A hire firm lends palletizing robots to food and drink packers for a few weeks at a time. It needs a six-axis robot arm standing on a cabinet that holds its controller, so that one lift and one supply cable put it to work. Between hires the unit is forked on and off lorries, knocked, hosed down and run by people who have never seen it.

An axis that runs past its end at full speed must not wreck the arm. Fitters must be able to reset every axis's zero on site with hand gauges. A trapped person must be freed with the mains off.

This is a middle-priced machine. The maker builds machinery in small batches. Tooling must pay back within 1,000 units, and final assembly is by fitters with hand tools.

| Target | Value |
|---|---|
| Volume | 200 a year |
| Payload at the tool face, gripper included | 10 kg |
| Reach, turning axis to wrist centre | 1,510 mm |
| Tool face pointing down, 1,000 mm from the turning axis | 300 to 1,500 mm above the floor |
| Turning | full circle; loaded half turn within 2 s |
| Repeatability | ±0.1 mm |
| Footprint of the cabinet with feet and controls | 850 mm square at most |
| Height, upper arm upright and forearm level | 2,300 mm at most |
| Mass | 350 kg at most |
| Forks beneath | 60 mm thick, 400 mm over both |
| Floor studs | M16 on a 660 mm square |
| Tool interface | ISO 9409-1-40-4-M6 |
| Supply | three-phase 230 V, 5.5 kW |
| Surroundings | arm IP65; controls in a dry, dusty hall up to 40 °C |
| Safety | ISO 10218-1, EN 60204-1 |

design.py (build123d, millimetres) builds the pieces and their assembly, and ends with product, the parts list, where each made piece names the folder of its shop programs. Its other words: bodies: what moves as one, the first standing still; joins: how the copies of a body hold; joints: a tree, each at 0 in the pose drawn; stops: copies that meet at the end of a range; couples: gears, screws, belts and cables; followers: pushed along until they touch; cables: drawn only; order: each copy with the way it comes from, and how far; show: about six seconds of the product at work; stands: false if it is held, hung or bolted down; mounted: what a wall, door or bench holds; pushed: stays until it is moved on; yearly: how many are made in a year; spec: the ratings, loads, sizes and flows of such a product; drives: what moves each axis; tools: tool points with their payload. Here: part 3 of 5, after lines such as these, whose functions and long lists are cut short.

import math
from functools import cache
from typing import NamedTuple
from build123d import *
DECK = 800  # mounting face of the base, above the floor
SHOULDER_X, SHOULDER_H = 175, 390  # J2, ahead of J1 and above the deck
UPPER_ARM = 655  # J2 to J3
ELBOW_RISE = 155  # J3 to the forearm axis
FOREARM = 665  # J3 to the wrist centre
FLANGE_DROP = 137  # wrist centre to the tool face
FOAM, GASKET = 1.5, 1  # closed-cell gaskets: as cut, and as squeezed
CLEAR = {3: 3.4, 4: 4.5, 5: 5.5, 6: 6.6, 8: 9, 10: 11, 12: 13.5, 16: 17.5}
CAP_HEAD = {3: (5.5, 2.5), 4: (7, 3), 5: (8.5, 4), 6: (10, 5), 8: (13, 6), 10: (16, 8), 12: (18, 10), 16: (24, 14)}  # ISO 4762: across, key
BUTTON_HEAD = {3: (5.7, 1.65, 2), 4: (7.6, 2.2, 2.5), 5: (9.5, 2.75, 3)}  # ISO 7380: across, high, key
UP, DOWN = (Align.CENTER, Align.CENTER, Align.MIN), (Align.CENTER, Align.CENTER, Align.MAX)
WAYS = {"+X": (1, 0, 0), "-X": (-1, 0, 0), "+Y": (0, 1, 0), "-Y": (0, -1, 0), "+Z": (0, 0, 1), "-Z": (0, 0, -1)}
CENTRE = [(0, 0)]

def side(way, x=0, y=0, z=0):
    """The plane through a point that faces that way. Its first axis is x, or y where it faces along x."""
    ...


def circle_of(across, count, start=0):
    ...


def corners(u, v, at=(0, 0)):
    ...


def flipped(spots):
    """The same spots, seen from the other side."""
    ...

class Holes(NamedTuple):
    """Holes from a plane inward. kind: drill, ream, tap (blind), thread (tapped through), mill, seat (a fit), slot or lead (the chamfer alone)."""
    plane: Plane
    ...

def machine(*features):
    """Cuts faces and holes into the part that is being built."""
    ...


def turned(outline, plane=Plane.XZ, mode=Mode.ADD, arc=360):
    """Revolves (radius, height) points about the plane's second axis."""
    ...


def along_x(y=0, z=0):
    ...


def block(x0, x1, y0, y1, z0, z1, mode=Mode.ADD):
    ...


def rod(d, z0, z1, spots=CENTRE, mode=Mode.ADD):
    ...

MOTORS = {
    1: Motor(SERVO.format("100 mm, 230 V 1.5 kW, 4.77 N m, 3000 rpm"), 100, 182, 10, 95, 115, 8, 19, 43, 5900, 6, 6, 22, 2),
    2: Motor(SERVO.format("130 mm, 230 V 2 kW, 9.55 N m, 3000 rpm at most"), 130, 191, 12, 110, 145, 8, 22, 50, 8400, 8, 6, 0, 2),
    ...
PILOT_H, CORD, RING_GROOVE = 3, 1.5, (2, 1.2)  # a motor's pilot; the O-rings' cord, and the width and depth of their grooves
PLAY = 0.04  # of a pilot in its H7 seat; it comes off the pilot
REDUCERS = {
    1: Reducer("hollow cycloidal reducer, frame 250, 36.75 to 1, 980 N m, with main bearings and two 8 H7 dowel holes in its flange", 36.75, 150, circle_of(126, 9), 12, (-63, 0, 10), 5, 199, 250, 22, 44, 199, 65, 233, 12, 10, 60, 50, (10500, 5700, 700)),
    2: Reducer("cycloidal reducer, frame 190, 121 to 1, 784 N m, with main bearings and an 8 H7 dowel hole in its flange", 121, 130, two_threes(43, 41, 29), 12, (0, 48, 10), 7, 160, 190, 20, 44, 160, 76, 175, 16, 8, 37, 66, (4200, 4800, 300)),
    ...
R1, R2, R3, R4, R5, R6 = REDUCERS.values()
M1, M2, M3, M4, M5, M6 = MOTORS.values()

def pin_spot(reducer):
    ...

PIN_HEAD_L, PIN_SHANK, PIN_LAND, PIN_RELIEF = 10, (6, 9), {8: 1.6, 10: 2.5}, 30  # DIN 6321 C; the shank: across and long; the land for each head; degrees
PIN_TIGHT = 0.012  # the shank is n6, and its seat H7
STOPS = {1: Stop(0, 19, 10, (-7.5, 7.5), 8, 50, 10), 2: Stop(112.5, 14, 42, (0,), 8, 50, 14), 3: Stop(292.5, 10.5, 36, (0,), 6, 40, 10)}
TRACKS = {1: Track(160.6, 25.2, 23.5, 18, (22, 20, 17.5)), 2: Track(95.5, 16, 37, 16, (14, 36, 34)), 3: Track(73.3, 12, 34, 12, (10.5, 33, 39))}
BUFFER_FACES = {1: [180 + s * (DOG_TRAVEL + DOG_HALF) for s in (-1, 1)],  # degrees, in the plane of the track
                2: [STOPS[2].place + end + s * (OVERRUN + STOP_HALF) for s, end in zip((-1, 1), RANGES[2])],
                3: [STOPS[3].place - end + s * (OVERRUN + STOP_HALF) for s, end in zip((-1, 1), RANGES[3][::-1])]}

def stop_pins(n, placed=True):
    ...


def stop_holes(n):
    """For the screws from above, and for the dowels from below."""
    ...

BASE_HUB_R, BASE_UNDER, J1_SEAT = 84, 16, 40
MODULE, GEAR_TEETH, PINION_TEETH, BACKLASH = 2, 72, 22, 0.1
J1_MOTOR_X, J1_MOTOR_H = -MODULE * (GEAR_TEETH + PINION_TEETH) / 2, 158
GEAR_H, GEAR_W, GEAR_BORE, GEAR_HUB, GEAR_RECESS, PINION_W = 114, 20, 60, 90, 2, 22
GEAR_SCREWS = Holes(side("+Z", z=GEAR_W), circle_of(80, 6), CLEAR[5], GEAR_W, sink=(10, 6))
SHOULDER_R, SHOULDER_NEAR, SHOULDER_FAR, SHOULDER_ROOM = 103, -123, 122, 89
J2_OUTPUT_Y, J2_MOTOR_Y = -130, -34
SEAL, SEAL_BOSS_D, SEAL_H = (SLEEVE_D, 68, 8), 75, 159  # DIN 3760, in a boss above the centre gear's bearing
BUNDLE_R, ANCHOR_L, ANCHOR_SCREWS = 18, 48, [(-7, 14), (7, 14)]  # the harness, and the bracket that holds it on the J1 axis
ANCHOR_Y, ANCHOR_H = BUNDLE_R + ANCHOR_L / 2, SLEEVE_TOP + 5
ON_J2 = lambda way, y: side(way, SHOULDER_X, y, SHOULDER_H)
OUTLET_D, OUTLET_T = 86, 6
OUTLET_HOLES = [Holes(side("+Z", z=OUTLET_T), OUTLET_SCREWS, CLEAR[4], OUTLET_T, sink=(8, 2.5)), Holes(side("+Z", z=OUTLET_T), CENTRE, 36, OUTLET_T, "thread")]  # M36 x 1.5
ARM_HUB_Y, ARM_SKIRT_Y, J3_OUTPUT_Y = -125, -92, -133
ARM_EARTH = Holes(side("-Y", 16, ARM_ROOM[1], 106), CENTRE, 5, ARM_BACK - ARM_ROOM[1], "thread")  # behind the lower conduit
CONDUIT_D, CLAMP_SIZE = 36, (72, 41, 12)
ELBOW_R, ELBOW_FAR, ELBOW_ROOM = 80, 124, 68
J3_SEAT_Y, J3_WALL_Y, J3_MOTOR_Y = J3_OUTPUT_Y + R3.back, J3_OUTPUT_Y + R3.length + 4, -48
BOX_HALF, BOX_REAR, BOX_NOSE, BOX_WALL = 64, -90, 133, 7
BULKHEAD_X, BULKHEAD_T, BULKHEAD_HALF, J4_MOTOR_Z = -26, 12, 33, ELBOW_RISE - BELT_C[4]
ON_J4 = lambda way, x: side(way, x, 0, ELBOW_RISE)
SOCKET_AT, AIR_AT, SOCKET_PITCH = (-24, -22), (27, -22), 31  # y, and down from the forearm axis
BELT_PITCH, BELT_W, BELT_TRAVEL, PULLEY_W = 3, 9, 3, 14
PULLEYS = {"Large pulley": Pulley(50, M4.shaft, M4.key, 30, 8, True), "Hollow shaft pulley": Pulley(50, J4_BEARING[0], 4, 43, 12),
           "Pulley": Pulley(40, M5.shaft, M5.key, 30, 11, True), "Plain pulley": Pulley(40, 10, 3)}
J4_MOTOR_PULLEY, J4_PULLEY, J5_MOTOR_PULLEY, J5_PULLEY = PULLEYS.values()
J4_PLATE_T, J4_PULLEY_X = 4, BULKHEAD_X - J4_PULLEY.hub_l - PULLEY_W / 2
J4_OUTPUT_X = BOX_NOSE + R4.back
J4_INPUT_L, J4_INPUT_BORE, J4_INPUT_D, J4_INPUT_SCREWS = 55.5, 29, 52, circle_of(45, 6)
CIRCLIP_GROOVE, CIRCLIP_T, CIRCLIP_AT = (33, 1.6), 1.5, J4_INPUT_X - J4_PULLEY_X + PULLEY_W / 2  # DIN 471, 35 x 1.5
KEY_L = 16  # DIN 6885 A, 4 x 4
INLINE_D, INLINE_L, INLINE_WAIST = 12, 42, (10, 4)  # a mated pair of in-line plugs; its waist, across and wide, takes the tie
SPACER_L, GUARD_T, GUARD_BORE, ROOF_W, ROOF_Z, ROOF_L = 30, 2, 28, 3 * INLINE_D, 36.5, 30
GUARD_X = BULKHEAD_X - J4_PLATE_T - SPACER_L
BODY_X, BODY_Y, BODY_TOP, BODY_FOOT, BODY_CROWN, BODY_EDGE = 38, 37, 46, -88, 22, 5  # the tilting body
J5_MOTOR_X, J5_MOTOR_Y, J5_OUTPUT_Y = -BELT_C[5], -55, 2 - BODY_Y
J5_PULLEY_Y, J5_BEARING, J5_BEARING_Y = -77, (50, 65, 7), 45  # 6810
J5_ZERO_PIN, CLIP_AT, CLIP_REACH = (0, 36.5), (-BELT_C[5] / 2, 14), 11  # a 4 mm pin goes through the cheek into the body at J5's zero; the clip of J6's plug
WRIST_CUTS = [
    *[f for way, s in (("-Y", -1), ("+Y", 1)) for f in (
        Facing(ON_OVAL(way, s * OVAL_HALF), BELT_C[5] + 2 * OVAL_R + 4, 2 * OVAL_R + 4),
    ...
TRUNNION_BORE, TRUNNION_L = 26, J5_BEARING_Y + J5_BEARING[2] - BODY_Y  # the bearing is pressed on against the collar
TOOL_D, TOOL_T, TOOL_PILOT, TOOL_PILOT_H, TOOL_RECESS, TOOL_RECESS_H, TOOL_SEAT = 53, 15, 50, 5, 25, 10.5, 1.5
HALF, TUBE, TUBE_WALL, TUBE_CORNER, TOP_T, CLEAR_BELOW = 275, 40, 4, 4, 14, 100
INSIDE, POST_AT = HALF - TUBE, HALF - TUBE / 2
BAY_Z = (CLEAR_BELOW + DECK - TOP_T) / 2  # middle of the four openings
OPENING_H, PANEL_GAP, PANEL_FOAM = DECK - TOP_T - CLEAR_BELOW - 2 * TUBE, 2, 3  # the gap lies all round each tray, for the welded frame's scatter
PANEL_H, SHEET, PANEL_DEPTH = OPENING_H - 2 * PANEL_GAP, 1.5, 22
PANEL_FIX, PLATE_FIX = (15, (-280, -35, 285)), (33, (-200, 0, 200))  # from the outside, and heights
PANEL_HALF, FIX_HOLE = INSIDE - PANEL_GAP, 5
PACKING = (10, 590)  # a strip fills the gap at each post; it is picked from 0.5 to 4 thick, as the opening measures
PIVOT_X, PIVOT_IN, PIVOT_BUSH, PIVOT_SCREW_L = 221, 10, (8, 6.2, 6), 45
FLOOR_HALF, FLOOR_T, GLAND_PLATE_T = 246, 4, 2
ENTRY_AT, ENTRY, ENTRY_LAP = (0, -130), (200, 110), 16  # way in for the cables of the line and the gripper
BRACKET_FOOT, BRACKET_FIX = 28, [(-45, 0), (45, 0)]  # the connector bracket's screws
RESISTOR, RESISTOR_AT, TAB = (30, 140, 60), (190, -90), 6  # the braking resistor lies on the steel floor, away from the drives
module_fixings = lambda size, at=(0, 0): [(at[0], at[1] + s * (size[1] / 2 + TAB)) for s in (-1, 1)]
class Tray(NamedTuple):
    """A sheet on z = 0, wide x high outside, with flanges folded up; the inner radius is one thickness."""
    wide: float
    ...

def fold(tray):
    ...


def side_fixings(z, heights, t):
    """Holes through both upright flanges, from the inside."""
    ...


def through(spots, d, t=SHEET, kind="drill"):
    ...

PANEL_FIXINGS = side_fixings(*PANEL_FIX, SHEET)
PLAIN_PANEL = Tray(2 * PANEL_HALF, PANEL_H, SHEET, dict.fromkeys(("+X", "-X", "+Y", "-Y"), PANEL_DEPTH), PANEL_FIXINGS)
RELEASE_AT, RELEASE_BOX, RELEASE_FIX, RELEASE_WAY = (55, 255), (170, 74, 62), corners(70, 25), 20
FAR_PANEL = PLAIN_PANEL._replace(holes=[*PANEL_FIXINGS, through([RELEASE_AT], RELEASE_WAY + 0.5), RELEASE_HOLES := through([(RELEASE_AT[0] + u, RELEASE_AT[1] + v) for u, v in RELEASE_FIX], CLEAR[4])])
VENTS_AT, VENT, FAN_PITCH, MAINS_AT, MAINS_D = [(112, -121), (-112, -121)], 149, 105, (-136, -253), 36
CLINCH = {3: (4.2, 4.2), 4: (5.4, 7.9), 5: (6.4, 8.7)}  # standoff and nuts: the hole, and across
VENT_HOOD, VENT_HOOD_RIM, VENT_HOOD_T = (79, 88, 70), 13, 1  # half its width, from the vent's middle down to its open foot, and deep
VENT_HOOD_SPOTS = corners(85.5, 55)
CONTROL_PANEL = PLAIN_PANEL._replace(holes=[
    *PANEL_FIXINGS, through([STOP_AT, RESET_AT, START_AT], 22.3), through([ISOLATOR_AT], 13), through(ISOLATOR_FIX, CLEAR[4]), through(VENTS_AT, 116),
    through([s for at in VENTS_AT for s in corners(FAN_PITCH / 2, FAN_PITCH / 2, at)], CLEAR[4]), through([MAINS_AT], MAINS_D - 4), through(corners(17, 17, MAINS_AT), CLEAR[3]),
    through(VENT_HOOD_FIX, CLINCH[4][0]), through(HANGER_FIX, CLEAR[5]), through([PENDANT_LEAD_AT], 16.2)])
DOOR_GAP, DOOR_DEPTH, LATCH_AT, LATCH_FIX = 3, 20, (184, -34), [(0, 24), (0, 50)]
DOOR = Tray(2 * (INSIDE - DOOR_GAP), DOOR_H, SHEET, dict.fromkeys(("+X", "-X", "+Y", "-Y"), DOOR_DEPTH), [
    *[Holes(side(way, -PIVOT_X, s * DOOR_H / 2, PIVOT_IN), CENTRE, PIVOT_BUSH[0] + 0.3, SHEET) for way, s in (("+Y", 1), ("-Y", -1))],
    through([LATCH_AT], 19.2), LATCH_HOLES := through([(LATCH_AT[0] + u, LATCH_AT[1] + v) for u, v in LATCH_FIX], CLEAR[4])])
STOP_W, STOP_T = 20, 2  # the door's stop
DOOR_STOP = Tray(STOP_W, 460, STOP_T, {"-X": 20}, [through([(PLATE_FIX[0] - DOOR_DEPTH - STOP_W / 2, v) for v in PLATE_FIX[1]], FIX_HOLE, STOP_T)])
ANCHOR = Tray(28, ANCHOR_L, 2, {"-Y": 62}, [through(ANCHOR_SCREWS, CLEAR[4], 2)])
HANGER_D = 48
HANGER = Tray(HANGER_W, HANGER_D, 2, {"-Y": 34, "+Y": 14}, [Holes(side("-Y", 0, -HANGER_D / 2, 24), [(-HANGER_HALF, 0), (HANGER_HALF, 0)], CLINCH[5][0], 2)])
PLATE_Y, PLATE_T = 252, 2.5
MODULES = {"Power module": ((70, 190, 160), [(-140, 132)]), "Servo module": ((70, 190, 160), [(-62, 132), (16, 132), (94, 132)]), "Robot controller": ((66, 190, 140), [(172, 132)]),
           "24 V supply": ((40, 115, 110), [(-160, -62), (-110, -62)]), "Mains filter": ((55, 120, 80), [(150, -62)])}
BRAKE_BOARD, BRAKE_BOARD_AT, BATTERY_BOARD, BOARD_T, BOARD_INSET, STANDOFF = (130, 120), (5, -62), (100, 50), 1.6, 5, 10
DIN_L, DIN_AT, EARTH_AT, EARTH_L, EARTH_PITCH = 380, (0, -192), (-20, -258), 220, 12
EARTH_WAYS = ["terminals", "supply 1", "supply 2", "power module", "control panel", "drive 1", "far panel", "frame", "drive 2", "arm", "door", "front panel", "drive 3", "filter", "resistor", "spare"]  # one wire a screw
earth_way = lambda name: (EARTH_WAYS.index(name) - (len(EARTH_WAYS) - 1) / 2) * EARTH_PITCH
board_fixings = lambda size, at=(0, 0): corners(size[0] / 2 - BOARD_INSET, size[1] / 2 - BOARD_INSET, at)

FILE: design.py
end_fixings = lambda length, at=(0, 0): [(at[0] + s * (length / 2 - 8), at[1]) for s in (-1, 1)]
PLATE_FIXINGS = side_fixings(PLATE_FIX[0] - HALF + PLATE_Y, PLATE_FIX[1], PLATE_T)
MODULE_SCREWS = [s for size, places in MODULES.values() for at in places for s in module_fixings(size, at)]
PLATE_NUTS = MODULE_SCREWS + end_fixings(DIN_L, DIN_AT) + end_fixings(EARTH_L, EARTH_AT)
MOUNTING_PLATE = Tray(2 * PANEL_HALF, 560, PLATE_T, {"+X": 20, "-X": 20}, [
    through(board_fixings(BRAKE_BOARD, BRAKE_BOARD_AT), CLINCH[3][0], PLATE_T), through(PLATE_NUTS, CLINCH[4][0], PLATE_T), through([RELEASE_AT], RELEASE_WAY, PLATE_T), *PLATE_FIXINGS])
# The connector bracket stands on the floor under J1, so that the harness twists over the cabinet's height
BRACKET_W, BRACKET_H, BRACKET_T, TIE_AT, TIE_HOLE = 140, 230, 2, 96, 7
PLUGS_AT, PLUG_CUTOUT, AIR_INLET_AT, BATTERY_AT, BATTERY_LEAD_AT = [(-42, -36), (42, -36)], (35, 86), (0, -36), (0, 52), (57, 52)  # size 16B
plug_fixings = lambda at=(0, 0): corners(16, 51.5, at)
PLUG_SCREWS = [s for at in PLUGS_AT for s in plug_fixings(at)]
BRACKET = Tray(BRACKET_W, BRACKET_H, BRACKET_T, {"+X": 20, "-X": 20, "+Y": 20, "-Y": 40}, [
    through(PLUG_SCREWS, CLINCH[4][0], BRACKET_T), through(board_fixings(BATTERY_BOARD, BATTERY_AT), CLINCH[3][0], BRACKET_T), through([AIR_INLET_AT], 12.5, BRACKET_T),
    through([BATTERY_LEAD_AT, *[(s * (ANCHOR.wide / 2 + 2.5), TIE_AT) for s in (-1, 1)]], TIE_HOLE, BRACKET_T),
    BRACKET_HOLES := Holes(side("+Y", 0, BRACKET_T - BRACKET_H / 2, BRACKET_FOOT), BRACKET_FIX, CLEAR[4], BRACKET_T)])


def folded(tray):
    with BuildPart() as sheet:
        fold(tray)
    return sheet.part


def make_plain_panel():
    return folded(PLAIN_PANEL)


def make_far_panel():
    return folded(FAR_PANEL)


def make_packing_strip():
    with BuildPart() as strip:
        with BuildSketch():
            Rectangle(*PACKING)
            with Locations(*[(0, v) for _, heights in (PANEL_FIX, PLATE_FIX) for v in heights]):
                Circle(FIX_HOLE / 2, mode=Mode.SUBTRACT)
        extrude(amount=PANEL_GAP)
    return strip.part


def make_control_panel():
    return folded(CONTROL_PANEL)


def make_door():
    return folded(DOOR)


def make_door_stop():
    return folded(DOOR_STOP)


def make_cable_anchor():
    return folded(ANCHOR)


def make_pendant_hanger():
    return folded(HANGER)


def make_mounting_plate():
    return folded(MOUNTING_PLATE)


def make_connector_bracket():
    with BuildPart() as bracket:
        fold(BRACKET)
        with Locations(*PLUGS_AT):
            Box(*PLUG_CUTOUT, 4 * BRACKET_T, mode=Mode.SUBTRACT)
    return bracket.part


DOOR_FOAM, STRIP_W = 4, 8


def make_door_seal():
    """A strip round the door's flanges, notched at the pivots. It lies on their inner half, which swings away from the post."""
    with BuildPart() as strip:
        with BuildSketch(Plane.XY.offset(DOOR_DEPTH - 1)):
            Rectangle(DOOR.wide + 2 * DOOR_FOAM, DOOR.high + 2 * DOOR_FOAM)
            Rectangle(DOOR.wide, DOOR.high, mode=Mode.SUBTRACT)
        extrude(amount=-STRIP_W)
        with Locations((-PIVOT_X, 0, PIVOT_IN)):
            Cylinder(7.2, 2 * DOOR.high, rotation=(90, 0, 0), mode=Mode.SUBTRACT)
    return strip.part


def make_panel_seal():
    with BuildPart() as strip:
        block(-PLAIN_PANEL.flat("-X"), PLAIN_PANEL.flat("+X"), PANEL_H / 2, PANEL_H / 2 + PANEL_FOAM, PANEL_DEPTH - 2 - STRIP_W, PANEL_DEPTH - 2)
    return strip.part


HOLDERS, HOLDER_PEGS = [(16, 10), (16, -10)], [(-2.75, -6), (-49.25, 6)]  # plus pins and fixing holes of the two AA holders


def bare_board(size, pegs=()):
    with BuildPart() as board:
        block(-size[0] / 2, size[0] / 2, -size[1] / 2, size[1] / 2, 0, BOARD_T)
        rod(3.2, 0, BOARD_T, board_fixings(size), Mode.SUBTRACT)
        if pegs:
            rod(2.6, 0, BOARD_T, pegs, Mode.SUBTRACT)
    return board.part


def make_brake_board():
    return bare_board(BRAKE_BOARD)


def make_battery_board():
    return bare_board(BATTERY_BOARD, [(x + u, y + v) for x, y in HOLDERS for u, v in HOLDER_PEGS])


# ---------------------------------------------------------------- bought pieces
def hex_socket(key, top, deep):
    with BuildSketch(Plane.XY.offset(top)) as socket:
        RegularPolygon(key / 2, 6, major_radius=False)
    extrude(socket.sketch, amount=-deep, mode=Mode.SUBTRACT)


def make_cap_screw(d, length):
    with BuildPart() as screw:
        rod(d, -length, 0)
        rod(CAP_HEAD[d][0], 0, d)
        hex_socket(CAP_HEAD[d][1], d, 0.55 * d)
    return screw.part


def make_button_screw(d, length):
    across, high, key = BUTTON_HEAD[d]
    with BuildPart() as screw:
        turned([(0, -length), (d / 2, -length), (d / 2, 0), (across / 2, 0), (across / 2, 0.2 * high), (0.4 * across, 0.65 * high), (0.22 * across, high), (0, high)])
        hex_socket(key, high, 0.6 * high)
    return screw.part


def make_set_screw(d, length):
    with BuildPart() as screw:
        rod(d, -length, 0)
        hex_socket(d / 2, 0, 2)
    return screw.part


def make_nut(d, key, high):
    with BuildPart() as nut:
        with BuildSketch():
            RegularPolygon(key / 2, 6, major_radius=False)
            Circle(d / 2, mode=Mode.SUBTRACT)
        extrude(amount=high)
    return nut.part


SPACER_STUD = 12


def make_hex_spacer():
    with BuildPart() as spacer:
        with BuildSketch():
            RegularPolygon(4, 6, major_radius=False)
        extrude(amount=SPACER_L)
        rod(5, -SPACER_STUD, 0)
        rod(5, SPACER_L - 10, SPACER_L, mode=Mode.SUBTRACT)
    return spacer.part


def make_parallel_key():
    with BuildPart() as key:
        with BuildSketch():
            SlotOverall(KEY_L - 0.1, J4_PULLEY.key)
        extrude(amount=J4_PULLEY.key)
    return key.part


def make_circlip():
    root = CIRCLIP_GROOVE[0] / 2
    with BuildPart() as clip:
        with BuildSketch():
            with Locations((-1, 0)):
                Circle(root + 2.9)
            with Locations((root + 2.3, 0)):
                RectangleRounded(6.6, 14, 2)
            Circle(root, mode=Mode.SUBTRACT)
            Rectangle(2 * root, 3, align=(Align.MIN, Align.CENTER), mode=Mode.SUBTRACT)
            with Locations((root + 2.8, -4.2), (root + 2.8, 4.2)):
                Circle(1.25, mode=Mode.SUBTRACT)
        extrude(amount=CIRCLIP_T)
    return clip.part


CLIP_T = 0.8


def make_cable_clip():
    """A P-clip: its screw is on the origin, and the plug that it holds lies along x."""
    r = INLINE_D / 2
    with BuildPart() as clip:
        with BuildSketch(Plane.YZ):
            with Locations((CLIP_REACH, r + CLIP_T)):
                Circle(r + CLIP_T)
            with Locations((-5, 0)):
                Rectangle(CLIP_REACH + 5, 2 * CLIP_T, align=(Align.MIN, Align.MIN))
            with Locations((CLIP_REACH, r + CLIP_T)):
                Circle(r, mode=Mode.SUBTRACT)
        extrude(amount=5, both=True)
        rod(CLEAR[4], 0, 2 * CLIP_T, mode=Mode.SUBTRACT)
    return clip.part


def make_inline_plug():
    r, waist = INLINE_D / 2, (INLINE_L - INLINE_WAIST[1]) / 2
    half = [(0, 0), (r - 1.5, 0), (r - 1, 6), (r, 7), (r, waist), (INLINE_WAIST[0] / 2, waist)]
    with BuildPart() as pair:
        turned([*half, *[(x, INLINE_L - z) for x, z in half[::-1]]])
    return pair.part


def make_clinch_nut(d):
    shank, across = CLINCH[d]
    with BuildPart() as nut:
        turned([(d / 2, -0.9), (shank / 2, -0.9), (shank / 2, 0), (across / 2, 0), (across / 2, 2), (d / 2, 2)])
    return nut.part


STUD_BURN, STUD_FLANGE_T, LUG_T, LUG_L, LUG_TUBE, LOCK_WASHER_T = 0.02, 1, 1.7, 16, 4.8, 1.2


def make_earth_stud():  # ISO 13918 PT M5 x 12
    with BuildPart() as stud:
        turned([(0, -STUD_BURN), (3.25, -STUD_BURN), (3.25, STUD_FLANGE_T), (2.5, STUD_FLANGE_T), (2.5, 11.5), (2, 12), (0, 12)])
    return stud.part


def make_earth_lug():
    with BuildPart() as lug:
        with BuildSketch():
            Circle(4.25)
            Rectangle(10, LUG_TUBE, align=(Align.MIN, Align.CENTER))
            Circle(2.65, mode=Mode.SUBTRACT)
        extrude(amount=LUG_T)
        with BuildSketch(Plane.YZ.offset(LUG_L)):
            with Locations((0, LUG_TUBE / 2)):
                RectangleRounded(LUG_TUBE, LUG_TUBE, 2)
        extrude(amount=-7)
    return lug.part


def make_ring(outer, bore, length):
    with BuildPart() as ring:
        rod(outer, 0, length)
        if bore:
            rod(bore, 0, length, mode=Mode.SUBTRACT)
    return ring.part


def make_diamond_pin(d):
    """It stands on its shoulder, with its lands on the y axis."""
    r, shank, land = (d - PLAY) / 2, (PIN_SHANK[0] + PIN_TIGHT) / 2, PIN_LAND[d] / 2
    tip = math.sqrt(r ** 2 - land ** 2) + land / math.tan(math.radians(PIN_RELIEF))
    waist = tip * math.tan(math.radians(PIN_RELIEF))
    with BuildPart() as pin:
        turned([(0, 0), (r, 0), (r, PIN_HEAD_L - 3), (r - 0.8, PIN_HEAD_L), (0, PIN_HEAD_L)])
        with BuildSketch():
            Polygon((waist, 0), (0, tip), (-waist, 0), (0, -tip), align=None)
        extrude(amount=PIN_HEAD_L, mode=Mode.INTERSECT)
        turned([(0, -PIN_SHANK[1]), (shank - 0.4, -PIN_SHANK[1]), (shank, 1.5 - PIN_SHANK[1]), (shank, 0), (0, 0)])
    return pin.part


def make_bearing_ring(bearing, outer):
    """A deep-groove bearing's outer ring with its raceway, or its inner ring with the balls as one ring."""
    bore, across, wide = bearing
    pitch_r, ball_r = (bore + across) / 4, (across - bore) / 8
    with BuildPart() as ring:
        rod(across if outer else 2 * pitch_r - ball_r, 0, wide)
        rod(2 * pitch_r + ball_r if outer else bore, 0, wide, mode=Mode.SUBTRACT)
        with Locations((0, 0, wide / 2)):
            Torus(pitch_r, ball_r + 0.05 if outer else ball_r, mode=Mode.SUBTRACT if outer else Mode.ADD)
    return ring.part


def make_o_ring(bore):
    with BuildPart() as ring:
        Torus((bore + CORD) / 2, CORD / 2)
    return ring.part


def o_ring_groove(bore, z):
    """In a face that looks up at z, or down at 0."""
    (wide, deep), way = RING_GROOVE, -1 if z else 1
    turned([(bore / 2, z), (bore / 2 + wide, z), (bore / 2 + wide, z + way * deep), (bore / 2, z + way * deep)], mode=Mode.SUBTRACT)


def make_shaft_seal():
    shaft, outer, wide = SEAL
    with BuildPart() as seal:
        turned([(outer / 2, 0), (outer / 2, wide), (shaft / 2 + 1, wide), (shaft / 2 - 0.2, 2.5), (shaft / 2 + 1.5, 1), (shaft / 2 + 2.5, wide - 2), (outer / 2 - 2, wide - 2), (outer / 2 - 2, 0)])
    return seal.part


def make_screw_plug(d):
    with BuildPart() as plug:
        rod(d, -0.8 * d, 0)
        rod(1.5 * d, 0, d / 2.4)
        hex_socket(d / 2, d / 2.4, d / 2)
    return plug.part


def motor_outline(m, size):
    """A square whose corners are cut off and hollowed for the screws."""
    with BuildSketch() as outline:
        Rectangle(size, size)
        Circle(m.pcd / 2 + 0.6 * m.screw, mode=Mode.INTERSECT)
        with Locations(*m.spots):
            Circle(CAP_HEAD[m.screw][0] / 2 + 0.6, mode=Mode.SUBTRACT)
    return outline.sketch


motor_threads = lambda m: Holes(side("-Z"), m.spots, m.screw if m.tapped else CLEAR[m.screw], m.flange, "thread")
shaft_thread = lambda m: Holes(side("-Z", z=-m.reach), CENTRE, m.end, 3 * m.end, "thread")


def make_motor_stator(m):
    with BuildPart() as stator:
        with BuildSketch():
            Rectangle(m.size, m.size)
            Circle(m.pcd / 2 + m.screw, mode=Mode.INTERSECT)
        extrude(amount=m.flange)
        extrude(motor_outline(m, m.size), amount=0.62 * m.length)
        rod(m.pilot - PLAY, -PILOT_H + 0.5, 0)
        rod(m.shaft + 5.6 * bool(m.collar) + 0.6, -PILOT_H, 0.62 * m.length, mode=Mode.SUBTRACT)
        rod(0.5 * m.size + 1, 0.15 * m.length - 0.3, 0.55 * m.length + 0.3, mode=Mode.SUBTRACT)
        machine(motor_threads(m))
    return stator.part


def make_motor_rotor(m):
    with BuildPart() as rotor:
        rod(m.shaft, -m.reach, 0.9 * m.length)
        rod(0.5 * m.size, 0.15 * m.length, 0.55 * m.length)
        if m.collar:
            rod(m.shaft + 5, -m.collar, 0.15 * m.length)
        if m.key:
            block(0, m.shaft / 2 + 0.4 * m.key, -m.key / 2, m.key / 2, 1 - m.reach, -m.collar or -m.reach / 2)
        if m.end:
            machine(shaft_thread(m))
    return rotor.part


def make_motor_brake(m):
    with BuildPart() as brake:
        extrude(motor_outline(m, m.size - 1).moved(Pos(0, 0, 0.62 * m.length)), amount=0.2 * m.length)
        block(0, (0.55 if m.leads else 0.63) * m.size, -0.11 * m.size, 0.11 * m.size, 0.66 * m.length, 0.8 * m.length)  # the leads' outlet, or a keyed plug in its socket
        rod(m.shaft + 0.6, 0, m.length, mode=Mode.SUBTRACT)
    return brake.part


def make_motor_encoder(m):
    with BuildPart() as cap:
        rod(0.72 * m.size, 0.82 * m.length, m.length)
        fillet(cap.edges().sort_by(Axis.Z)[-1], 0.06 * m.size)
        if m.sockets == 2:
            block(0, 0.52 * m.size, -8, 8, 0.86 * m.length, 0.96 * m.length)
        rod(m.shaft + 0.6, 0, 0.92 * m.length, mode=Mode.SUBTRACT)
    return cap.part


THROAT = {1: GEAR_HUB + 1, 2: R2.bore, 3: R3.bore, 4: R4.bore, 5: M5.shaft + 0.6, 6: M6.pilot}
MOTOR_FACE = {2: J2_MOTOR_Y - J2_OUTPUT_Y, 3: J3_MOTOR_Y - J3_OUTPUT_Y, 6: R6.length}  # from the output face
INPUT_WEB = {2: 10, 3: 8, 6: 5}
output_threads = lambda r: Holes(side("-Z"), r.out_spots, r.out_screw, max(1.85 * r.out_screw, 10), "thread")
GEARHEAD_THREADS = Holes(side("+Z", z=R6.length), M6.spots, 4, 9, "thread")
J5_SHOULDER, J5_SEAT_L = R5.back + 1, 9  # the input shaft's shoulder, and the pulley's bore beyond it
HUB_THREADS = {1: Holes(side("+Z", z=GEAR_H + GEAR_RECESS - J1_SEAT), GEAR_SCREWS.spots, 5, 10, "thread"), 4: Holes(side("+Z", z=J4_INPUT_L), J4_INPUT_SCREWS, 3, 5, "thread"),
               5: Holes(side("+Z", z=J5_SHOULDER + J5_SEAT_L - 0.3), CENTRE, 4, 10, "thread")}


def make_reducer_case(n):
    r = REDUCERS[n]
    with BuildPart() as case:
        rod(r.body - PLAY, r.nose, r.front)
        rod(r.flange, r.front, r.back)
        if r.length > r.back:
            rod(r.tail - PLAY, r.back, r.length)
        chamfer(case.edges().filter_by(GeomType.CIRCLE).filter_by(lambda e: round(e.center().Z, 1) in (r.nose, r.length)), 0.5)
        rod(r.out + 0.6, 0, r.carrier + 0.3, mode=Mode.SUBTRACT)
        rod(THROAT[n], 0, r.length, mode=Mode.SUBTRACT)
        rod(CLEAR[r.screw], r.front, r.back, r.spots, Mode.SUBTRACT)
        if n <= 3:
            o_ring_groove(r.tail, r.back)
            rod(STOPS[n].pin, r.front, r.back, stop_pins(n), Mode.SUBTRACT)
        if n == 6:
            machine(GEARHEAD_THREADS)
            rod(4.5, r.nose - 0.7, r.nose, circle_of(r.body - 6, 8))  # heads of its own screws
    return case.part


def make_reducer_output(n):
    r = REDUCERS[n]
    with BuildPart() as output:
        rod(r.out - PLAY, 0, r.carrier)
        chamfer(output.edges().sort_by(Axis.Z)[0], 0.4)
        if r.bore:
            rod(r.bore, 0, r.carrier, mode=Mode.SUBTRACT)
        machine(output_threads(r))
        if r.dowel[2]:
            rod(r.dowel[2], 0, (PIN_HEAD_L if n <= 3 else r.dowel[2]) + 2, pin_spot(r), Mode.SUBTRACT)
        if n <= 3:
            o_ring_groove(r.bore + 5, 0)
    return output.part


def make_reducer_input(n):
    r, m = REDUCERS[n], MOTORS[n]
    with BuildPart() as part:
        if n == 1:  # hub of the centre gear
            rod(GEAR_HUB, r.carrier + 0.5, GEAR_H + GEAR_RECESS - J1_SEAT)
            rod(GEAR_BORE, 0, 100, mode=Mode.SUBTRACT)
        elif n == 4:  # hollow wave generator
            rod(r.bore - 1, 1, J4_INPUT_L)
            rod(J4_INPUT_D - PLAY, r.length + 0.4, J4_INPUT_L)
            rod(J4_INPUT_BORE, 0, J4_INPUT_L, mode=Mode.SUBTRACT)
        elif n == 5:  # wave generator with a keyed shaft for the pulley
            tip = HUB_THREADS[n].plane.origin.Z
            rod(m.shaft, r.carrier + 0.5, J5_SHOULDER)
            rod(J5_PULLEY.bore, J5_SHOULDER, tip)
            block(0, J5_PULLEY.bore / 2 + 0.4 * J5_PULLEY.key, -J5_PULLEY.key / 2, J5_PULLEY.key / 2, J5_SHOULDER, tip)
        else:  # keyed to the motor's shaft, and screwed to its end
            tip = MOTOR_FACE[n] - m.reach
            rod(THROAT[n] - 1, 14.5, MOTOR_FACE[n] - 8)
            rod(m.shaft, tip, MOTOR_FACE[n], mode=Mode.SUBTRACT)
            block(0, m.shaft / 2 + 0.5 * m.key, -m.key / 2, m.key / 2, tip, MOTOR_FACE[n], Mode.SUBTRACT)
            rod(CLEAR[m.end], 0, tip, mode=Mode.SUBTRACT)
            rod(2.1 * m.end, 0, tip - INPUT_WEB[n], mode=Mode.SUBTRACT)
        if n in HUB_THREADS:
            machine(HUB_THREADS[n])
    return part.part


SET_SCREW_L = 6
# A motor's pulley lies against the shaft's shoulder; its hub has one set screw on the key and one square to it
on_hub = lambda p, radii: [side("+X", radii[0], 0, -(PULLEY_W + p.hub_l) / 2), side("+Y", 0, radii[1], -(PULLEY_W + p.hub_l) / 2)]
pulley_threads = lambda p: [Holes(plane, CENTRE, 4, (p.hub - p.bore) / 2 + 0.5, "thread") for plane in on_hub(p, [p.hub / 2] * 2)]
tooth_places = lambda p, inset: circle_of(2 * (p.pitch_r - inset), p.teeth, 90 + 180 / p.teeth)


def make_pulley(p):
    back = -PULLEY_W / 2 - p.hub_l
    with BuildPart() as pulley:
        with BuildSketch(Plane.XY.offset(-PULLEY_W / 2)):
            Circle(p.pitch_r - 0.4)
            with Locations(*tooth_places(p, 0.7)):
                Circle(1.05, mode=Mode.SUBTRACT)
        extrude(amount=PULLEY_W)
        for s in (-1, 1) if p.flanged else ():
            rod(2 * p.pitch_r + 3, s * PULLEY_W / 2, s * (PULLEY_W / 2 - 1.5))
        if p is J4_PULLEY:  # only the bearing's inner ring is touched
            rod(p.hub, back + 1, -PULLEY_W / 2)
            rod(p.bore + 3, back, back + 1)
        elif p.hub:
            rod(p.hub, back, -PULLEY_W / 2)
        else:  # recess for the end washer and its screw
            rod(16, back + J5_SEAT_L, PULLEY_W / 2, mode=Mode.SUBTRACT)
        rod(p.bore, back, PULLEY_W / 2, mode=Mode.SUBTRACT)
        block(0, p.bore / 2 + 0.46 * p.key, -p.key / 2, p.key / 2, back, PULLEY_W / 2, Mode.SUBTRACT)
        if p.flanged:
            machine(*pulley_threads(p))
    return pulley.part


def make_belt(centres, p):
    with BuildPart() as belt:
        with BuildSketch():
            with Locations((centres / 2, 0)):
                SlotCenterToCenter(centres, 2 * (p.pitch_r + 0.8))
                SlotCenterToCenter(centres, 2 * (p.pitch_r - 0.38), mode=Mode.SUBTRACT)
            runs = [((k + 0.5) * BELT_PITCH, s * (p.pitch_r - 0.65)) for k in range(centres // BELT_PITCH) for s in (-1, 1)]
            with Locations(*runs, *[(u + centres * (u > 0), v) for u, v in tooth_places(p, 0.65)]):
                Circle(0.85)
        extrude(amount=BELT_W / 2, both=True)
    return belt.part


GLAND_L, GLAND_FLOOR, GLAND_SOCKET = 46, 20, CONDUIT_D + 0.6
CABLE_SEAL_T = 3  # the rubber insert on the socket's floor


def make_conduit_gland():
    with BuildPart() as gland:
        turned([(15, -OUTLET_T), (18, -OUTLET_T), (18, 0), (31, 0), (31, 6), (29, 8), (28, 20), (24, 24), (24, GLAND_L - 3), (21, GLAND_L), (GLAND_SOCKET / 2, GLAND_L), (GLAND_SOCKET / 2, GLAND_FLOOR), (15, GLAND_FLOOR)])
    return gland.part


def make_tool_socket():
    with BuildPart() as socket:
        with BuildSketch():
            RectangleRounded(40, 40, 4)
        extrude(amount=3)
        rod(25, -14, 0)
        rod(30, 3, 17)
        rod(22, 8, 17, mode=Mode.SUBTRACT)
        rod(CLEAR[3], 0, 3, corners(SOCKET_PITCH / 2, SOCKET_PITCH / 2), Mode.SUBTRACT)
    return socket.part


def make_air_coupler():
    with BuildPart() as coupler:
        with BuildSketch():
            RegularPolygon(8.5, 6, major_radius=False)
        extrude(amount=7)
        turned([(0, -12), (6, -12), (6, 0), (7, 7), (7, 14), (5, 15), (5, 19), (6, 20), (4.5, 26), (0, 26)])
        rod(6, -12, 26, mode=Mode.SUBTRACT)
    return coupler.part


def make_eye_bolt():  # DIN 580 M10
    with BuildPart() as eye:
        turned([(0, -17), (5, -17), (5, 0), (12.5, 0), (12.5, 4), (9, 9), (0, 9)])
        with Locations((0, 0, 23)):
            Torus(17.5, 4.8, rotation=(90, 0, 0))
    return eye.part


TIE_H, TIE_W, TIE_T, SMALL_TIE_W = 210, 4.8, 1.3, 3.6


def round_the_harness(grow):
    r, corner = BUNDLE_R + grow, (ANCHOR.wide / 2 + grow, BUNDLE_R + ANCHOR.t + grow)
    a = math.atan2(corner[1], corner[0]) - math.acos(r / math.hypot(*corner))
    u, v = r * math.cos(a), r * math.sin(a)
    with BuildSketch() as outline:
        with BuildLine():
            ThreePointArc((-u, v), (0, -r), (u, v))
            Polyline((u, v), corner, (-corner[0], corner[1]), (-u, v))
        make_face()
    return outline.sketch


def make_cable_tie():
    """Drawn tight round the harness and the upright behind it."""
    with BuildPart() as tie:
        extrude(round_the_harness(TIE_T), amount=TIE_W)
        block(-4, 4, BUNDLE_R + ANCHOR.t, BUNDLE_R + ANCHOR.t + 5.6, 0, TIE_W)
        extrude(round_the_harness(0), amount=TIE_W, mode=Mode.SUBTRACT)
    return tie.part


def make_small_cable_tie():
    """Drawn tight round the guard's roof and the waists of the three plugs that lie on it."""
    r, top = INLINE_WAIST[0] / 2, (INLINE_D + INLINE_WAIST[0]) / 2
    half = [(ROOF_W / 2, -GUARD_T), (ROOF_W / 2, 0), (INLINE_D + r, r - 1), (INLINE_D + r, top)]
    with BuildPart() as tie:
        with BuildSketch() as loop:
            Polygon(*half, *[(-u, v) for u, v in half[::-1]], align=None)
            fillet(loop.vertices().group_by(Axis.Y)[-1], r)
        extrude(offset(loop.sketch, TIE_T, mode=Mode.PRIVATE), amount=SMALL_TIE_W)
        block(-3, 3, top, top + 4.5, 0, SMALL_TIE_W)
        extrude(loop.sketch, amount=SMALL_TIE_W, mode=Mode.SUBTRACT)
    return tie.part


ELBOW_BEND, ELBOW_NOSE = 20, 40  # the pendant's gland turns its lead along the panel


def make_pendant_gland():
    with BuildPart() as gland:
        turned([(4, -7), (8, -7), (8, 0), (10, 0), (10, 1), (4, 1)])
        with BuildSketch():
            Circle(9)
            Circle(4, mode=Mode.SUBTRACT)
        revolve(axis=Axis((-ELBOW_BEND, 0, 0), (0, -1, 0)), revolution_arc=90)
        turned([(4, -ELBOW_BEND), (10, -ELBOW_BEND), (10, 4 - ELBOW_NOSE), (7, -ELBOW_NOSE), (4, -ELBOW_NOSE)], along_x(0, ELBOW_BEND))
    return gland.part


LATCH_THREADS, CAM_Z = Holes(side("-Z"), flipped(LATCH_FIX), 4, 5.5, "thread"), -DOOR_DEPTH - STOP_T
SPINDLE_THREAD = Holes(side("-Z", z=CAM_Z - 2.8), CENTRE, 4, 8, "thread")


def make_latch_body():
    with BuildPart() as body:
        with BuildSketch():
            with Locations((0, 22)):
                SlotOverall(82, 28, rotation=90)
        extrude(amount=7)
        fillet(body.faces().sort_by(Axis.Z)[-1].edges(), 3)
        rod(19, CAM_Z + 0.3, 0)
        rod(12.2, CAM_Z, 7, mode=Mode.SUBTRACT)
        machine(LATCH_THREADS)
    return body.part


def make_latch_handle():
    with BuildPart() as handle:
        with BuildSketch(Plane.XY.offset(7.1)):
            with Locations((0, 22)):
                SlotOverall(66, 16, rotation=90)
        extrude(amount=4)
        fillet(handle.faces().sort_by(Axis.Z)[-1].edges(), 1.5)
        rod(12, CAM_Z, 8)
        block(-4, 4, -4, 4, CAM_Z - 2.8, CAM_Z)
        rod(7, 9.5, 12, mode=Mode.SUBTRACT)
        machine(SPINDLE_THREAD)
    return handle.part


def make_latch_cam():
    with BuildPart() as cam:
        with BuildSketch():
            with Locations((-15, 0)):
                SlotCenterToCenter(30, 18)
            Rectangle(8.1, 8.1, mode=Mode.SUBTRACT)
        extrude(amount=-3)
        chamfer(cam.faces().sort_by(Axis.Z)[-1].outer_wire().edges(), 1.5)  # rides up on the door's stop
    return cam.part


VENT_THREADS = Holes(side("-Z"), corners(FAN_PITCH / 2, FAN_PITCH / 2), 4, 8, "thread")


def make_vent():
    half, slats, step = VENT / 2, 12, 11
    with BuildPart() as vent:
        block(-half, half, -half, half, 0, 14)
        block(4 - half, half - 4, 16 - half, half - 4, 3, 14, Mode.SUBTRACT)
        rod(116, 0, 3, mode=Mode.SUBTRACT)
        rod(9, 0, 10, VENT_THREADS.spots)
        with BuildSketch(Plane.YZ):
            with Locations(*[(half - k * step, 0) for k in range(slats)]):
                Polygon((-0.5, 11), (-0.5, 14), (-9, 24), (-10.5, 22), align=None)
        extrude(amount=half - 0.5, both=True)
        for u in (-0.2 * VENT, 0, 0.2 * VENT):  # ribs behind the slats
            block(u - 1, u + 1, 15 - half, half - 3, 9, 16)
        machine(VENT_THREADS)
    return vent.part


def make_vent_hood():
    """A box over the vent, open below."""
    (half, foot, deep), rim, t = VENT_HOOD, VENT_HOOD_RIM, VENT_HOOD_T
    with BuildPart() as hood:
        block(-half - rim, half + rim, -foot, half + rim, 0, t)
        block(-half, half, -foot, half, 0, deep)
        block(t - half, half - t, -foot - 1, half - t, -1, deep - t, Mode.SUBTRACT)
        rod(CLEAR[4], 0, t, VENT_HOOD_SPOTS, Mode.SUBTRACT)
    return hood.part


def make_fan():
    with BuildPart() as fan:
        block(-60, 60, -60, 60, 0, 38)
        rod(114, 0, 38, mode=Mode.SUBTRACT)
        rod(46, 0, 36)
        block(-58, 58, -3, 3, 0, 3)
        block(-3, 3, -58, 58, 0, 3)
        with Locations(*[Rot(0, 0, 360 / 7 * k) * Pos(37, 0, 20) * Rot(40, 0, 0) for k in range(7)]):
            Box(33, 30, 1.5)
        rod(CLEAR[4], 0, 38, VENT_THREADS.spots, Mode.SUBTRACT)
    return fan.part


def make_button(mushroom=False):
    head = [(14, 0), (14, 14), (20, 16), (20, 22), (16, 27), (8, 29), (0, 29)] if mushroom else [(14.5, 0), (14.5, 9), (12, 11), (11.5, 13), (0, 13.5)]
    with BuildPart() as button:
        turned([(0, -16), (11, -16), (11, 0), *head])
    return button.part


def make_contact_block():
    with BuildPart() as contacts:
        rod(30, 0, 12)
        block(-15, 15, -20, 20, 12, 45)
        rod(22, 0, 16, mode=Mode.SUBTRACT)
    return contacts.part


ISOLATOR_THREADS = Holes(side("-Z"), corners(24, 24), 4, 7, "thread")


def make_isolator_front():
    with BuildPart() as front:
        with BuildSketch():
            RectangleRounded(75, 75, 4)
        extrude(amount=9)
        turned([(0, 9), (27, 9), (25, 17), (13, 20), (11, 36), (0, 37)])
        with BuildSketch(Plane.XY.offset(18)):
            with Locations(Rot(0, 0, -15) * Pos(0, -18)):
                RectangleRounded(14, 48, 4)
        extrude(amount=16)
        rod(8, -12, 0)
        rod(5, 9, 10, corners(24, 24))  # screw heads
        machine(ISOLATOR_THREADS)
    return front.part


def make_isolator_switch():
    with BuildPart() as switch:
        block(-30, 30, -30, 30, 0, 4)
        rod(54, 4, 62)
        block(-16, 16, -30, 30, 16, 56)
        rod(8.1, 0, 12, mode=Mode.SUBTRACT)
        rod(CLEAR[4], 0, 4, corners(24, 24), Mode.SUBTRACT)
    return switch.part

def make_mains_grommet():
    r = MAINS_D / 2 - 2
    with BuildPart() as grommet:
        turned([(0, -2), (r + 2, -2), (r + 2, 0), (r, 0), (r, SHEET), (r + 2, SHEET), (r, SHEET + 2), (0, SHEET + 2)])
    return grommet.part


def make_grommet(hole, sheet, bore):
    r = hole / 2
    with BuildPart() as grommet:
        turned([(bore / 2, -1.5), (r + 1.5, -1.5), (r + 1.5, 0), (r, 0), (r, sheet), (r + 0.8, sheet), (r - 0.5, sheet + 1.5), (bore / 2, sheet + 1.5)])
    return grommet.part


RELEASE_THREADS, RELEASE_BORE = Holes(side("-Z"), RELEASE_FIX, 4, 9, "thread"), 14


def make_release_station():
    """Key switch, axis selector, and a hold-to-run button sunk in its shroud."""
    w, h, d = RELEASE_BOX
    key, selector, button = [[(u, 0)] for u in (-52, 0, 52)]
    with BuildPart() as station:
        with BuildSketch():
            RectangleRounded(w, h, 6)
        extrude(amount=d)
        fillet(station.faces().sort_by(Axis.Z)[-1].edges(), 3)
        rod(RELEASE_WAY, -6, 0)
        rod(RELEASE_BORE, -6, 10, mode=Mode.SUBTRACT)
        rod(29, d, d + 12, key + selector)
        block(key[0][0] - 1, key[0][0] + 1, -5, 5, d + 4, d + 12, Mode.SUBTRACT)
        block(-3, 3, -14, 14, d + 12, d + 26)
        rod(36, d, d + 24, button)
        rod(31, d + 8, d + 24, button, Mode.SUBTRACT)
        rod(23, d, d + 13, button)
        machine(RELEASE_THREADS)
    return station.part


PENDANT_T, PENDANT_SLAB = 62, 30
PENDANT_OUTLINE = [(-124, 70), (-37, 72), (-17, 94), (116, 94), (130, 68), (146, -50), (104, -88), (-107, -88), (-146, -48)]
PENDANT_RECESSES = [(-89, 73, -54, 49), (-122, -102, -34, 43), (79, 98, 13, 47), (82, 102, -49, 7), (-76, 60, -81, -61)]  # screen and key fields
HOOK_V = 38


def make_teach_pendant():
    back = PENDANT_T - PENDANT_SLAB
    with BuildPart() as pendant:
        with BuildSketch(Plane.XY.offset(back)) as face:
            Polygon(*PENDANT_OUTLINE[::-1], align=None)
            fillet(face.vertices(), 14)
        extrude(amount=PENDANT_SLAB)
        fillet(pendant.faces().sort_by(Axis.Z)[-1].edges(), 4)
        with BuildSketch(Plane.XY.offset(back)) as grip:  # the hump for the hand
            Polygon((-118, 24), (-138, -42), (-105, -62), (105, -62), (138, -42), (118, 24), align=None)
            fillet(grip.vertices(), 12)
        extrude(amount=-back, taper=4)
        with BuildSketch(Plane.XY.offset(back)):  # the bar that hangs on the hook
            with Locations((5, HOOK_V + 16)):
                RectangleRounded(200, 28, 6)
            with Locations((52, 72)):
                RectangleRounded(130, 40, 16)
        extrude(amount=8 - back)
        block(-82, 82, HOOK_V - 14, HOOK_V + HANGER.t, 0, HANGER_D + 0.5, Mode.SUBTRACT)
        block(-82, 82, HOOK_V, HOOK_V + 15, HANGER_D - 2 * HANGER.t - 0.5, HANGER_D + 0.5, Mode.SUBTRACT)
        for x0, x1, y0, y1 in PENDANT_RECESSES:
            block(x0, x1, y0, y1, PENDANT_T - 8, PENDANT_T, Mode.SUBTRACT)
        with BuildSketch(Plane.XY.offset(PENDANT_T)):
            with Locations((2, 73), (34, 73), (66, 73)):
                Circle(12)
            with Locations((101, 71)):
                Circle(17)
            with Locations((116, 30)):
                SlotOverall(36, 16, rotation=90)
        extrude(amount=-8, mode=Mode.SUBTRACT)
        rod(22, PENDANT_T - 2, PENDANT_T + 4, [(-96, -70)])  # mode key
        block(-97.5, -94.5, -78, -62, PENDANT_T, PENDANT_T + 8)
        with Locations(Pos(-114, -72, back + 14) * Rot(0, 0, -40) * Rot(90, 0, 0)):
            Cylinder(12, 22, align=UP)
    return pendant.part


earth_screw = lambda size: (0, 3 - size[1] / 2, size[2] - 5)


def make_module(size, earthed=True):
    w, h, d = size
    with BuildPart() as module:
        block(-w / 2, w / 2, -h / 2, h / 2, 0, d - 8)
        block(-w / 2, w / 2, -h / 2 - 2 * TAB, h / 2 + 2 * TAB, 0, 2)
        for v in (-0.35 * h, 0, 0.35 * h):  # plug-in terminals
            block(-0.3 * w, 0.3 * w, v - 0.1 * h, v + 0.1 * h, d - 8, d)
        with Locations(*[(w / 2, 0, z) for z in range(10, d // 2, 8)]):  # cooling fins
            Box(0.3 * w, h, 4, mode=Mode.SUBTRACT)
        if earthed:
            rod(5, d - 8, earth_screw(size)[2], [earth_screw(size)[:2]])
        rod(CLEAR[4], 0, 2, module_fixings(size), Mode.SUBTRACT)
    return module.part


DIN_H = 7.5  # EN 60715, 35 x 7.5


def make_din_rail():
    with BuildPart() as rail:
        block(-DIN_L / 2, DIN_L / 2, -13.5, 13.5, 0, DIN_H)
        block(-DIN_L / 2, DIN_L / 2, -17.5, 17.5, DIN_H - 1, DIN_H)
        block(-DIN_L / 2, DIN_L / 2, -12.5, 12.5, 1, DIN_H, Mode.SUBTRACT)
        rod(CLEAR[4], 0, 1, end_fixings(DIN_L), Mode.SUBTRACT)
    return rail.part


def make_din_unit(size):
    w, h, d = size
    with BuildPart() as unit:
        block(-w / 2, w / 2, -h / 2, h / 2, 3, 0.72 * d)
        block(-w / 2, w / 2, -0.28 * h, 0.28 * h, 3, d)
        block(-w / 2, w / 2, -17.5, 17.5, DIN_H - 1, DIN_H, Mode.SUBTRACT)
        block(-w / 2, w / 2, -17, 17, 0, DIN_H, Mode.SUBTRACT)
    return unit.part


def make_earth_bar():
    with BuildPart() as bar:
        block(-EARTH_L / 2, EARTH_L / 2, -6, 6, 0, 8)
        rod(7, 8, 11, [(earth_way(name), 0) for name in EARTH_WAYS])
        rod(CLEAR[4], 0, 8, end_fixings(EARTH_L), Mode.SUBTRACT)
    return bar.part


PLUG_H, PLUG_BACK = 78, 10


def make_heavy_connector():
    with BuildPart() as plug:
        with BuildSketch():
            RectangleRounded(43, 113, 4)
        extrude(amount=4)
        with BuildSketch():
            RectangleRounded(43, 93, 5)
        extrude(amount=PLUG_H - 12)
        rod(42, 0, PLUG_H)
        block(-17, 17, -42, 42, -PLUG_BACK, 0)
        rod(CLEAR[4], 0, 4, plug_fixings(), Mode.SUBTRACT)
    return plug.part


# ---------------------------------------------------------------- where each copy goes, in the order of assembly
# Every screw goes in with thread locker, which also seals those that end in a grease room (the J2 and J3 motors'), in the base's floor or in the elbow.
# The base's foot, the J1 motor's flange and the metal joints of forearm and wrist get a film of flange sealant. Locker, sealant and grease are not drawn
PLACES, BODIES, JOINS = {}, {"pedestal": []}, []


def put(piece, body, places, way, travel=700, **more):
    """One step of the assembly: it numbers the copies and notes their places and their body."""
    places, known = places if isinstance(places, list) else [places], PLACES.setdefault(piece, [])
    names = [f"{piece}-{len(known) + k + 1}" for k in range(len(places))]
    known += places
    BODIES.setdefault(body, []).extend(names)
    return {"put": names, **({"from": list(WAYS.get(way, way)), "travel": travel} if way else {}), **more}


def together(*steps):
    return {**steps[0], "put": [name for step in steps for name in step["put"]]}


def aside(name, steps, way, travel=700, **more):
    return [{"group": name, "steps": steps}, {"put": ["@" + name], **({"from": list(WAYS[way]), "travel": travel} if way else {}), **more}]


def at_spots(frame, spots, z=0):
    return [frame * Pos(u, v, z) for u, v in spots]


def seats(frame, holes, lift=0):
    return at_spots(frame * holes.plane.location, holes.spots, lift - (holes.sink[1] if holes.sink else 0))


def screws(size, body, places, kind="Screw", travel=0, then=()):
    """Screws go in along their own axis; then: the moves that bring them there from outside."""
    way, travel = [round(c, 4) for c in Plane(places[0]).z_dir], travel or int(size.partition("x")[2] or 10) + 5
    if then:
        return put(f"{kind} {size}", body, places, None, path=[[c * travel for c in way], *then])
    return put(f"{kind} {size}", body, places, tuple(way), travel)


def buttons(size, body, places, **more):
    return screws(size, body, places, "Button screw", **more)


def panel_screws(bay):
    inward = [round(c * 70) for c in Plane(bay).z_dir]
    return [packing(bay, PANEL_FIX[0], tuple(round(-c) for c in Plane(bay).z_dir)), *[buttons("M4x8", P, seats(bay, holes), then=[inward, BY_THE_DOOR]) for holes in PANEL_FIXINGS]]


def by_the_entry(start):
    """From a point in the shut cabinet out through the floor's cable entry."""
    return [[ENTRY_AT[0] - start.X, ENTRY_AT[1] - start.Y, 0], [0, 0, CLEAR_BELOW / 2 - start.Z], [0, -400, 0]]


def motor(n, body, frame, turn, way, travel=400, key=0):
    return together(*[put(f"J{n} motor {part}", body, frame * Rot(0, 0, turn), way, travel) for part in ("stator", "brake", "encoder")], put(f"J{n} motor rotor", f"J{n} rotor", frame * Rot(0, 0, key), way))


def reducer(n, case, output, drive, frame, way, turn=0):
    return together(put(f"J{n} reducer case", case, frame, way, 300), put(f"J{n} reducer output", output, frame, way), put(f"J{n} reducer input", drive, frame * Rot(0, 0, turn), way))


def o_ring(bore, body, frame, z, way):
    return put(f"O-ring {bore}", body, frame * Pos(0, 0, z), way, 200)


def dowel(n, body, piece, way):
    """Pressed into the piece that the reducer drives; it slips into the reducer."""
    d = REDUCERS[n].dowel[2]
    step = put(f"Dowel {d}", body, at_spots(GEARS[n], pin_spot(REDUCERS[n]), -d), way, 30)
    JOINS.append([step["put"][0], piece, "press"])
    return step


def diamond_pin(n, body, casting, way):
    """Pressed in with its lands along the bolt circle."""
    u, v, d = REDUCERS[n].dowel
    step = put(f"Diamond pin {d}", body, GEARS[n] * Pos(u, v) * Rot(0, 0, math.degrees(math.atan2(v, u))), way, 120)
    JOINS.append([step["put"][0], casting, "press"])
    return step


def motor_pulley(name, body, frame, way):
    p = PULLEYS[name]
    tops = (p.bore / 2 + 0.4 * p.key + SET_SCREW_L, p.bore / 2 + SET_SCREW_L)
    return [put(name, body, frame, way, 60), *[screws(f"M4x{SET_SCREW_L}", body, [frame * plane.location], "Set screw", 15) for plane in on_hub(p, tops)]]


def stop_dowels(n, body, casting, way):
    stop = STOPS[n]
    step = put(f"Stop dowel {stop.pin}", body, at_spots(GEARS[n], stop_pins(n), REDUCERS[n].front - stop.pin_in), way, 100)
    JOINS.extend([copy, casting, "press"] for copy in step["put"])
    return step


def flange_and_stop(n, name, body, short, long, way):
    """A reducer's flange screws; the two long ones also hold the axis's stop."""
    r = REDUCERS[n]
    frame = GEARS[n] * Rot(0, 0, STOPS[n].place) * Pos(0, 0, r.front) * FLIP
    return [screws(short, body, at_spots(frame, r.spots[1:-1])), put(name, body, frame, way, 60), screws(long, body, seats(frame, stop_holes(n)[0]))]


def buffers(n, body, casting, frame, way):
    """Each is bonded at its heel; the first stands at the track's start."""
    (start, end), floor = BUFFER_FACES[n], frame * Pos(0, 0, -TRACKS[n].deep)
    step = put(f"J{n} buffer", body, [floor * Rot(0, 0, start) * Pos(0, 0, TRACKS[n].buffer[1]) * FLIP, floor * Rot(0, 0, end)], way, 120)
    JOINS.extend([copy, casting, "glue"] for copy in step["put"])
    return step


def grease_plug(body, frame, port):
    return screws(f"M{port[1].d}", body, seats(frame, port[0]), "Grease plug")


def packing(bay, inset, way, travel=60):
    strips = [bay * Plane((s * PANEL_HALF, 0, inset), x_dir=(0, 0, -s), z_dir=(s, 0, 0)).location for s in (-1, 1)]
    return put("Packing strip", P, strips, way, travel)


def sealed_panel(name, bay, stud, way):
    """A panel with its earth stud, and a foam strip on its top and bottom flange."""
    steps = [put(name, P, bay, None)]
    panel = steps[0]["put"][0]
    steps += [*earthing(P, panel, stud, way), put("Panel seal", P, [bay, bay * Rot(0, 0, 180)], way, 40)]
    JOINS.extend([strip, panel, "glue"] for strip in steps[-1]["put"])
    return steps


def outlet(body, frame):
    flange = frame * Pos(0, 0, GASKET)
    return [put("Outlet gasket", body, frame, "-Y", 100), put("Conduit flange", body, flange, "-Y", 100), buttons("M4x12", body, seats(flange, OUTLET_HOLES[0])),
            put("Conduit gland", body, flange * Pos(0, 0, OUTLET_T), "-Y", 100), put(f"{body.title()} cable seal", body, flange * Pos(0, 0, OUTLET_T + GLAND_FLOOR), "-Y", 100)]


def clinched(name, sheet, places, way):
    step = put(name, "pedestal", places, way, 60)
    JOINS.extend([copy, sheet, "press"] for copy in step["put"])
    return step


def board(name, frame, size, way):
    return [put(name, "pedestal", frame * Pos(0, 0, STANDOFF), way, 60), screws("M3x6", "pedestal", at_spots(frame, board_fixings(size), STANDOFF + BOARD_T))]


def earthing(body, panel, frame, way):
    """A stud welded to a sheet before it is coated, with the lug of its earth wire under a lock washer and a nut."""
    stud = put("Earth stud", body, frame, way, 40)
    JOINS.append([stud["put"][0], panel, "weld"])
    stack = {"Earth lug": STUD_FLANGE_T, "Lock washer": STUD_FLANGE_T + LUG_T, "Nut": STUD_FLANGE_T + LUG_T + LOCK_WASHER_T}
    return [stud, *[put(name, body, frame * Pos(0, 0, z), way, 40) for name, z in stack.items()]]


def panel_button(name, at, lift=0):
    return [put(name, "pedestal", PANEL_OUT(at) * Pos(0, 0, lift), "-X", 60), put("Contact block", "pedestal", CONTROL_BAY * Pos(*at, SHEET), "+X", 60)]


on = lambda *face, **at: side(*face, **at).location
FLIP, QUARTERS = Rot(180, 0, 0), [Rot(0, 0, a) for a in (0, 90, 180, 270)]
AT_DECK, AT_TOP = Pos(0, 0, DECK), Pos(0, 0, DECK - TOP_T)
AT_J2 = Pos(SHOULDER_X, 0, DECK + SHOULDER_H)
AT_J3 = AT_J2 * Pos(0, 0, UPPER_ARM)
AT_FOREARM, AT_WRIST = AT_J3 * Pos(J4_OUTPUT_X, 0, ELBOW_RISE), AT_J3 * Pos(FOREARM, 0, ELBOW_RISE)
GEARS = {1: AT_DECK * Pos(0, 0, J1_SEAT), 2: AT_J2 * on("+Y", y=J2_OUTPUT_Y), 3: AT_J3 * on("+Y", y=J3_OUTPUT_Y), 4: AT_FOREARM * on("-X"), 5: AT_WRIST * on("-Y", y=J5_OUTPUT_Y), 6: AT_WRIST * Pos(0, 0, BODY_FOOT - R6.back)}
DRIVES = {1: AT_DECK * Pos(J1_MOTOR_X, 0, J1_MOTOR_H), 2: AT_J2 * on("+Y", y=J2_MOTOR_Y), 3: AT_J3 * on("+Y", y=J3_MOTOR_Y), 4: AT_J3 * on("+X", BULKHEAD_X, 0, J4_MOTOR_Z), 5: AT_WRIST * on("+Y", J5_MOTOR_X, J5_MOTOR_Y), 6: GEARS[6] * Pos(0, 0, R6.length)}
case_screws = lambda n: at_spots(GEARS[n] * Pos(0, 0, REDUCERS[n].front) * FLIP, REDUCERS[n].spots)
motor_screws = lambda n: at_spots(DRIVES[n], MOTORS[n].spots, MOTORS[n].flange)
end_screw = lambda n: [GEARS[n] * Pos(0, 0, MOTOR_FACE[n] - MOTORS[n].reach - INPUT_WEB[n]) * FLIP]
BAYS = [turn * Plane((-HALF, 0, BAY_Z), x_dir=(0, 1, 0), z_dir=(1, 0, 0)).location for turn in QUARTERS]
CONTROL_BAY, DOOR_BAY, FRONT_BAY, FAR_BAY = BAYS
PANEL_OUT = lambda at: CONTROL_BAY * Pos(*at) * Rot(0, 180, 0)
AT_PLATE = FAR_BAY * Pos(0, 0, HALF - PLATE_Y)
ON_PLATE = AT_PLATE * Pos(0, 0, PLATE_T)
AT_BRACKET = on("+X", BUNDLE_R, 0, CLEAR_BELOW + TUBE + FLOOR_T + BRACKET_H / 2)
AT_GEAR, AT_PINION = AT_DECK * Pos(0, 0, GEAR_H) * Rot(0, 0, 180 / GEAR_TEETH), AT_DECK * Pos(J1_MOTOR_X, 0, GEAR_H)
AT_SLEEVE, AT_J4_SHAFT = AT_DECK * Pos(0, 0, BASE_UNDER), GEARS[4] * Pos(0, 0, J4_INPUT_L) * Rot(0, 0, -90)
AT_J4_PLATE, AT_REAR = AT_J3 * ON_J4("-X", BULKHEAD_X).location, AT_J3 * ON_J4("-X", BOX_REAR).location
AT_J4_BELT, AT_J5_BELT = AT_J3 * ON_J4("-X", J4_PULLEY_X).location * Rot(0, 0, 90), AT_WRIST * on("-Y", J5_MOTOR_X, J5_PULLEY_Y)
AT_TRUNNION, AT_TOOL = AT_WRIST * on("+Y", y=BODY_Y), AT_WRIST * on("-Z", z=TOOL_T - FLANGE_DROP)
AT_GUARD, AT_TUBE_BUSH = AT_J3 * ON_J4("+X", GUARD_X - GUARD_T).location, AT_J3 * ON_J4("-X", GUARD_X).location
AT_CLIP, AT_ARM_EARTH = AT_WRIST * CLIP_THREAD.plane.location * Pos(*CLIP_AT), AT_J2 * ARM_EARTH.plane.location * Rot(0, 0, 47)
AT_SPOOL, AT_J6_PLUG = AT_TRUNNION * Pos(0, 0, TRUNNION_L + 4), AT_CLIP * on("+X", -7.5 - INLINE_L / 2, CLIP_REACH, CLIP_T + INLINE_D / 2)
ELBOW_PLUGS = {n: AT_J3 * on("+X", GUARD_X, k * INLINE_D, ELBOW_RISE + ROOF_Z + INLINE_D / 2) for n, k in ((4, 1), (5, 0), (6, -1))}
AT_ANCHOR, HALF_TURN = AT_DECK * Pos(0, ANCHOR_Y, ANCHOR_H), Rot(0, 0, 180)
AT_CAP, AT_LID = AT_DECK * ON_J2("+Y", SHOULDER_FAR).location, AT_J3 * on("+Y", y=ELBOW_FAR)
AT_LATCH = DOOR_BAY * Pos(*LATCH_AT) * Rot(0, 180, 0)
AT_STOP = Plane((-INSIDE, DOOR_DEPTH + STOP_W / 2 - HALF, BAY_Z), x_dir=(0, 1, 0), z_dir=(1, 0, 0)).location
AT_PIVOT = Pos(PIVOT_X, PIVOT_IN - HALF, CLEAR_BELOW + TUBE)
AT_ENTRY = Pos(*ENTRY_AT, CLEAR_BELOW + TUBE) * FLIP
AT_FLOOR = Pos(0, 0, CLEAR_BELOW + TUBE + FLOOR_T)
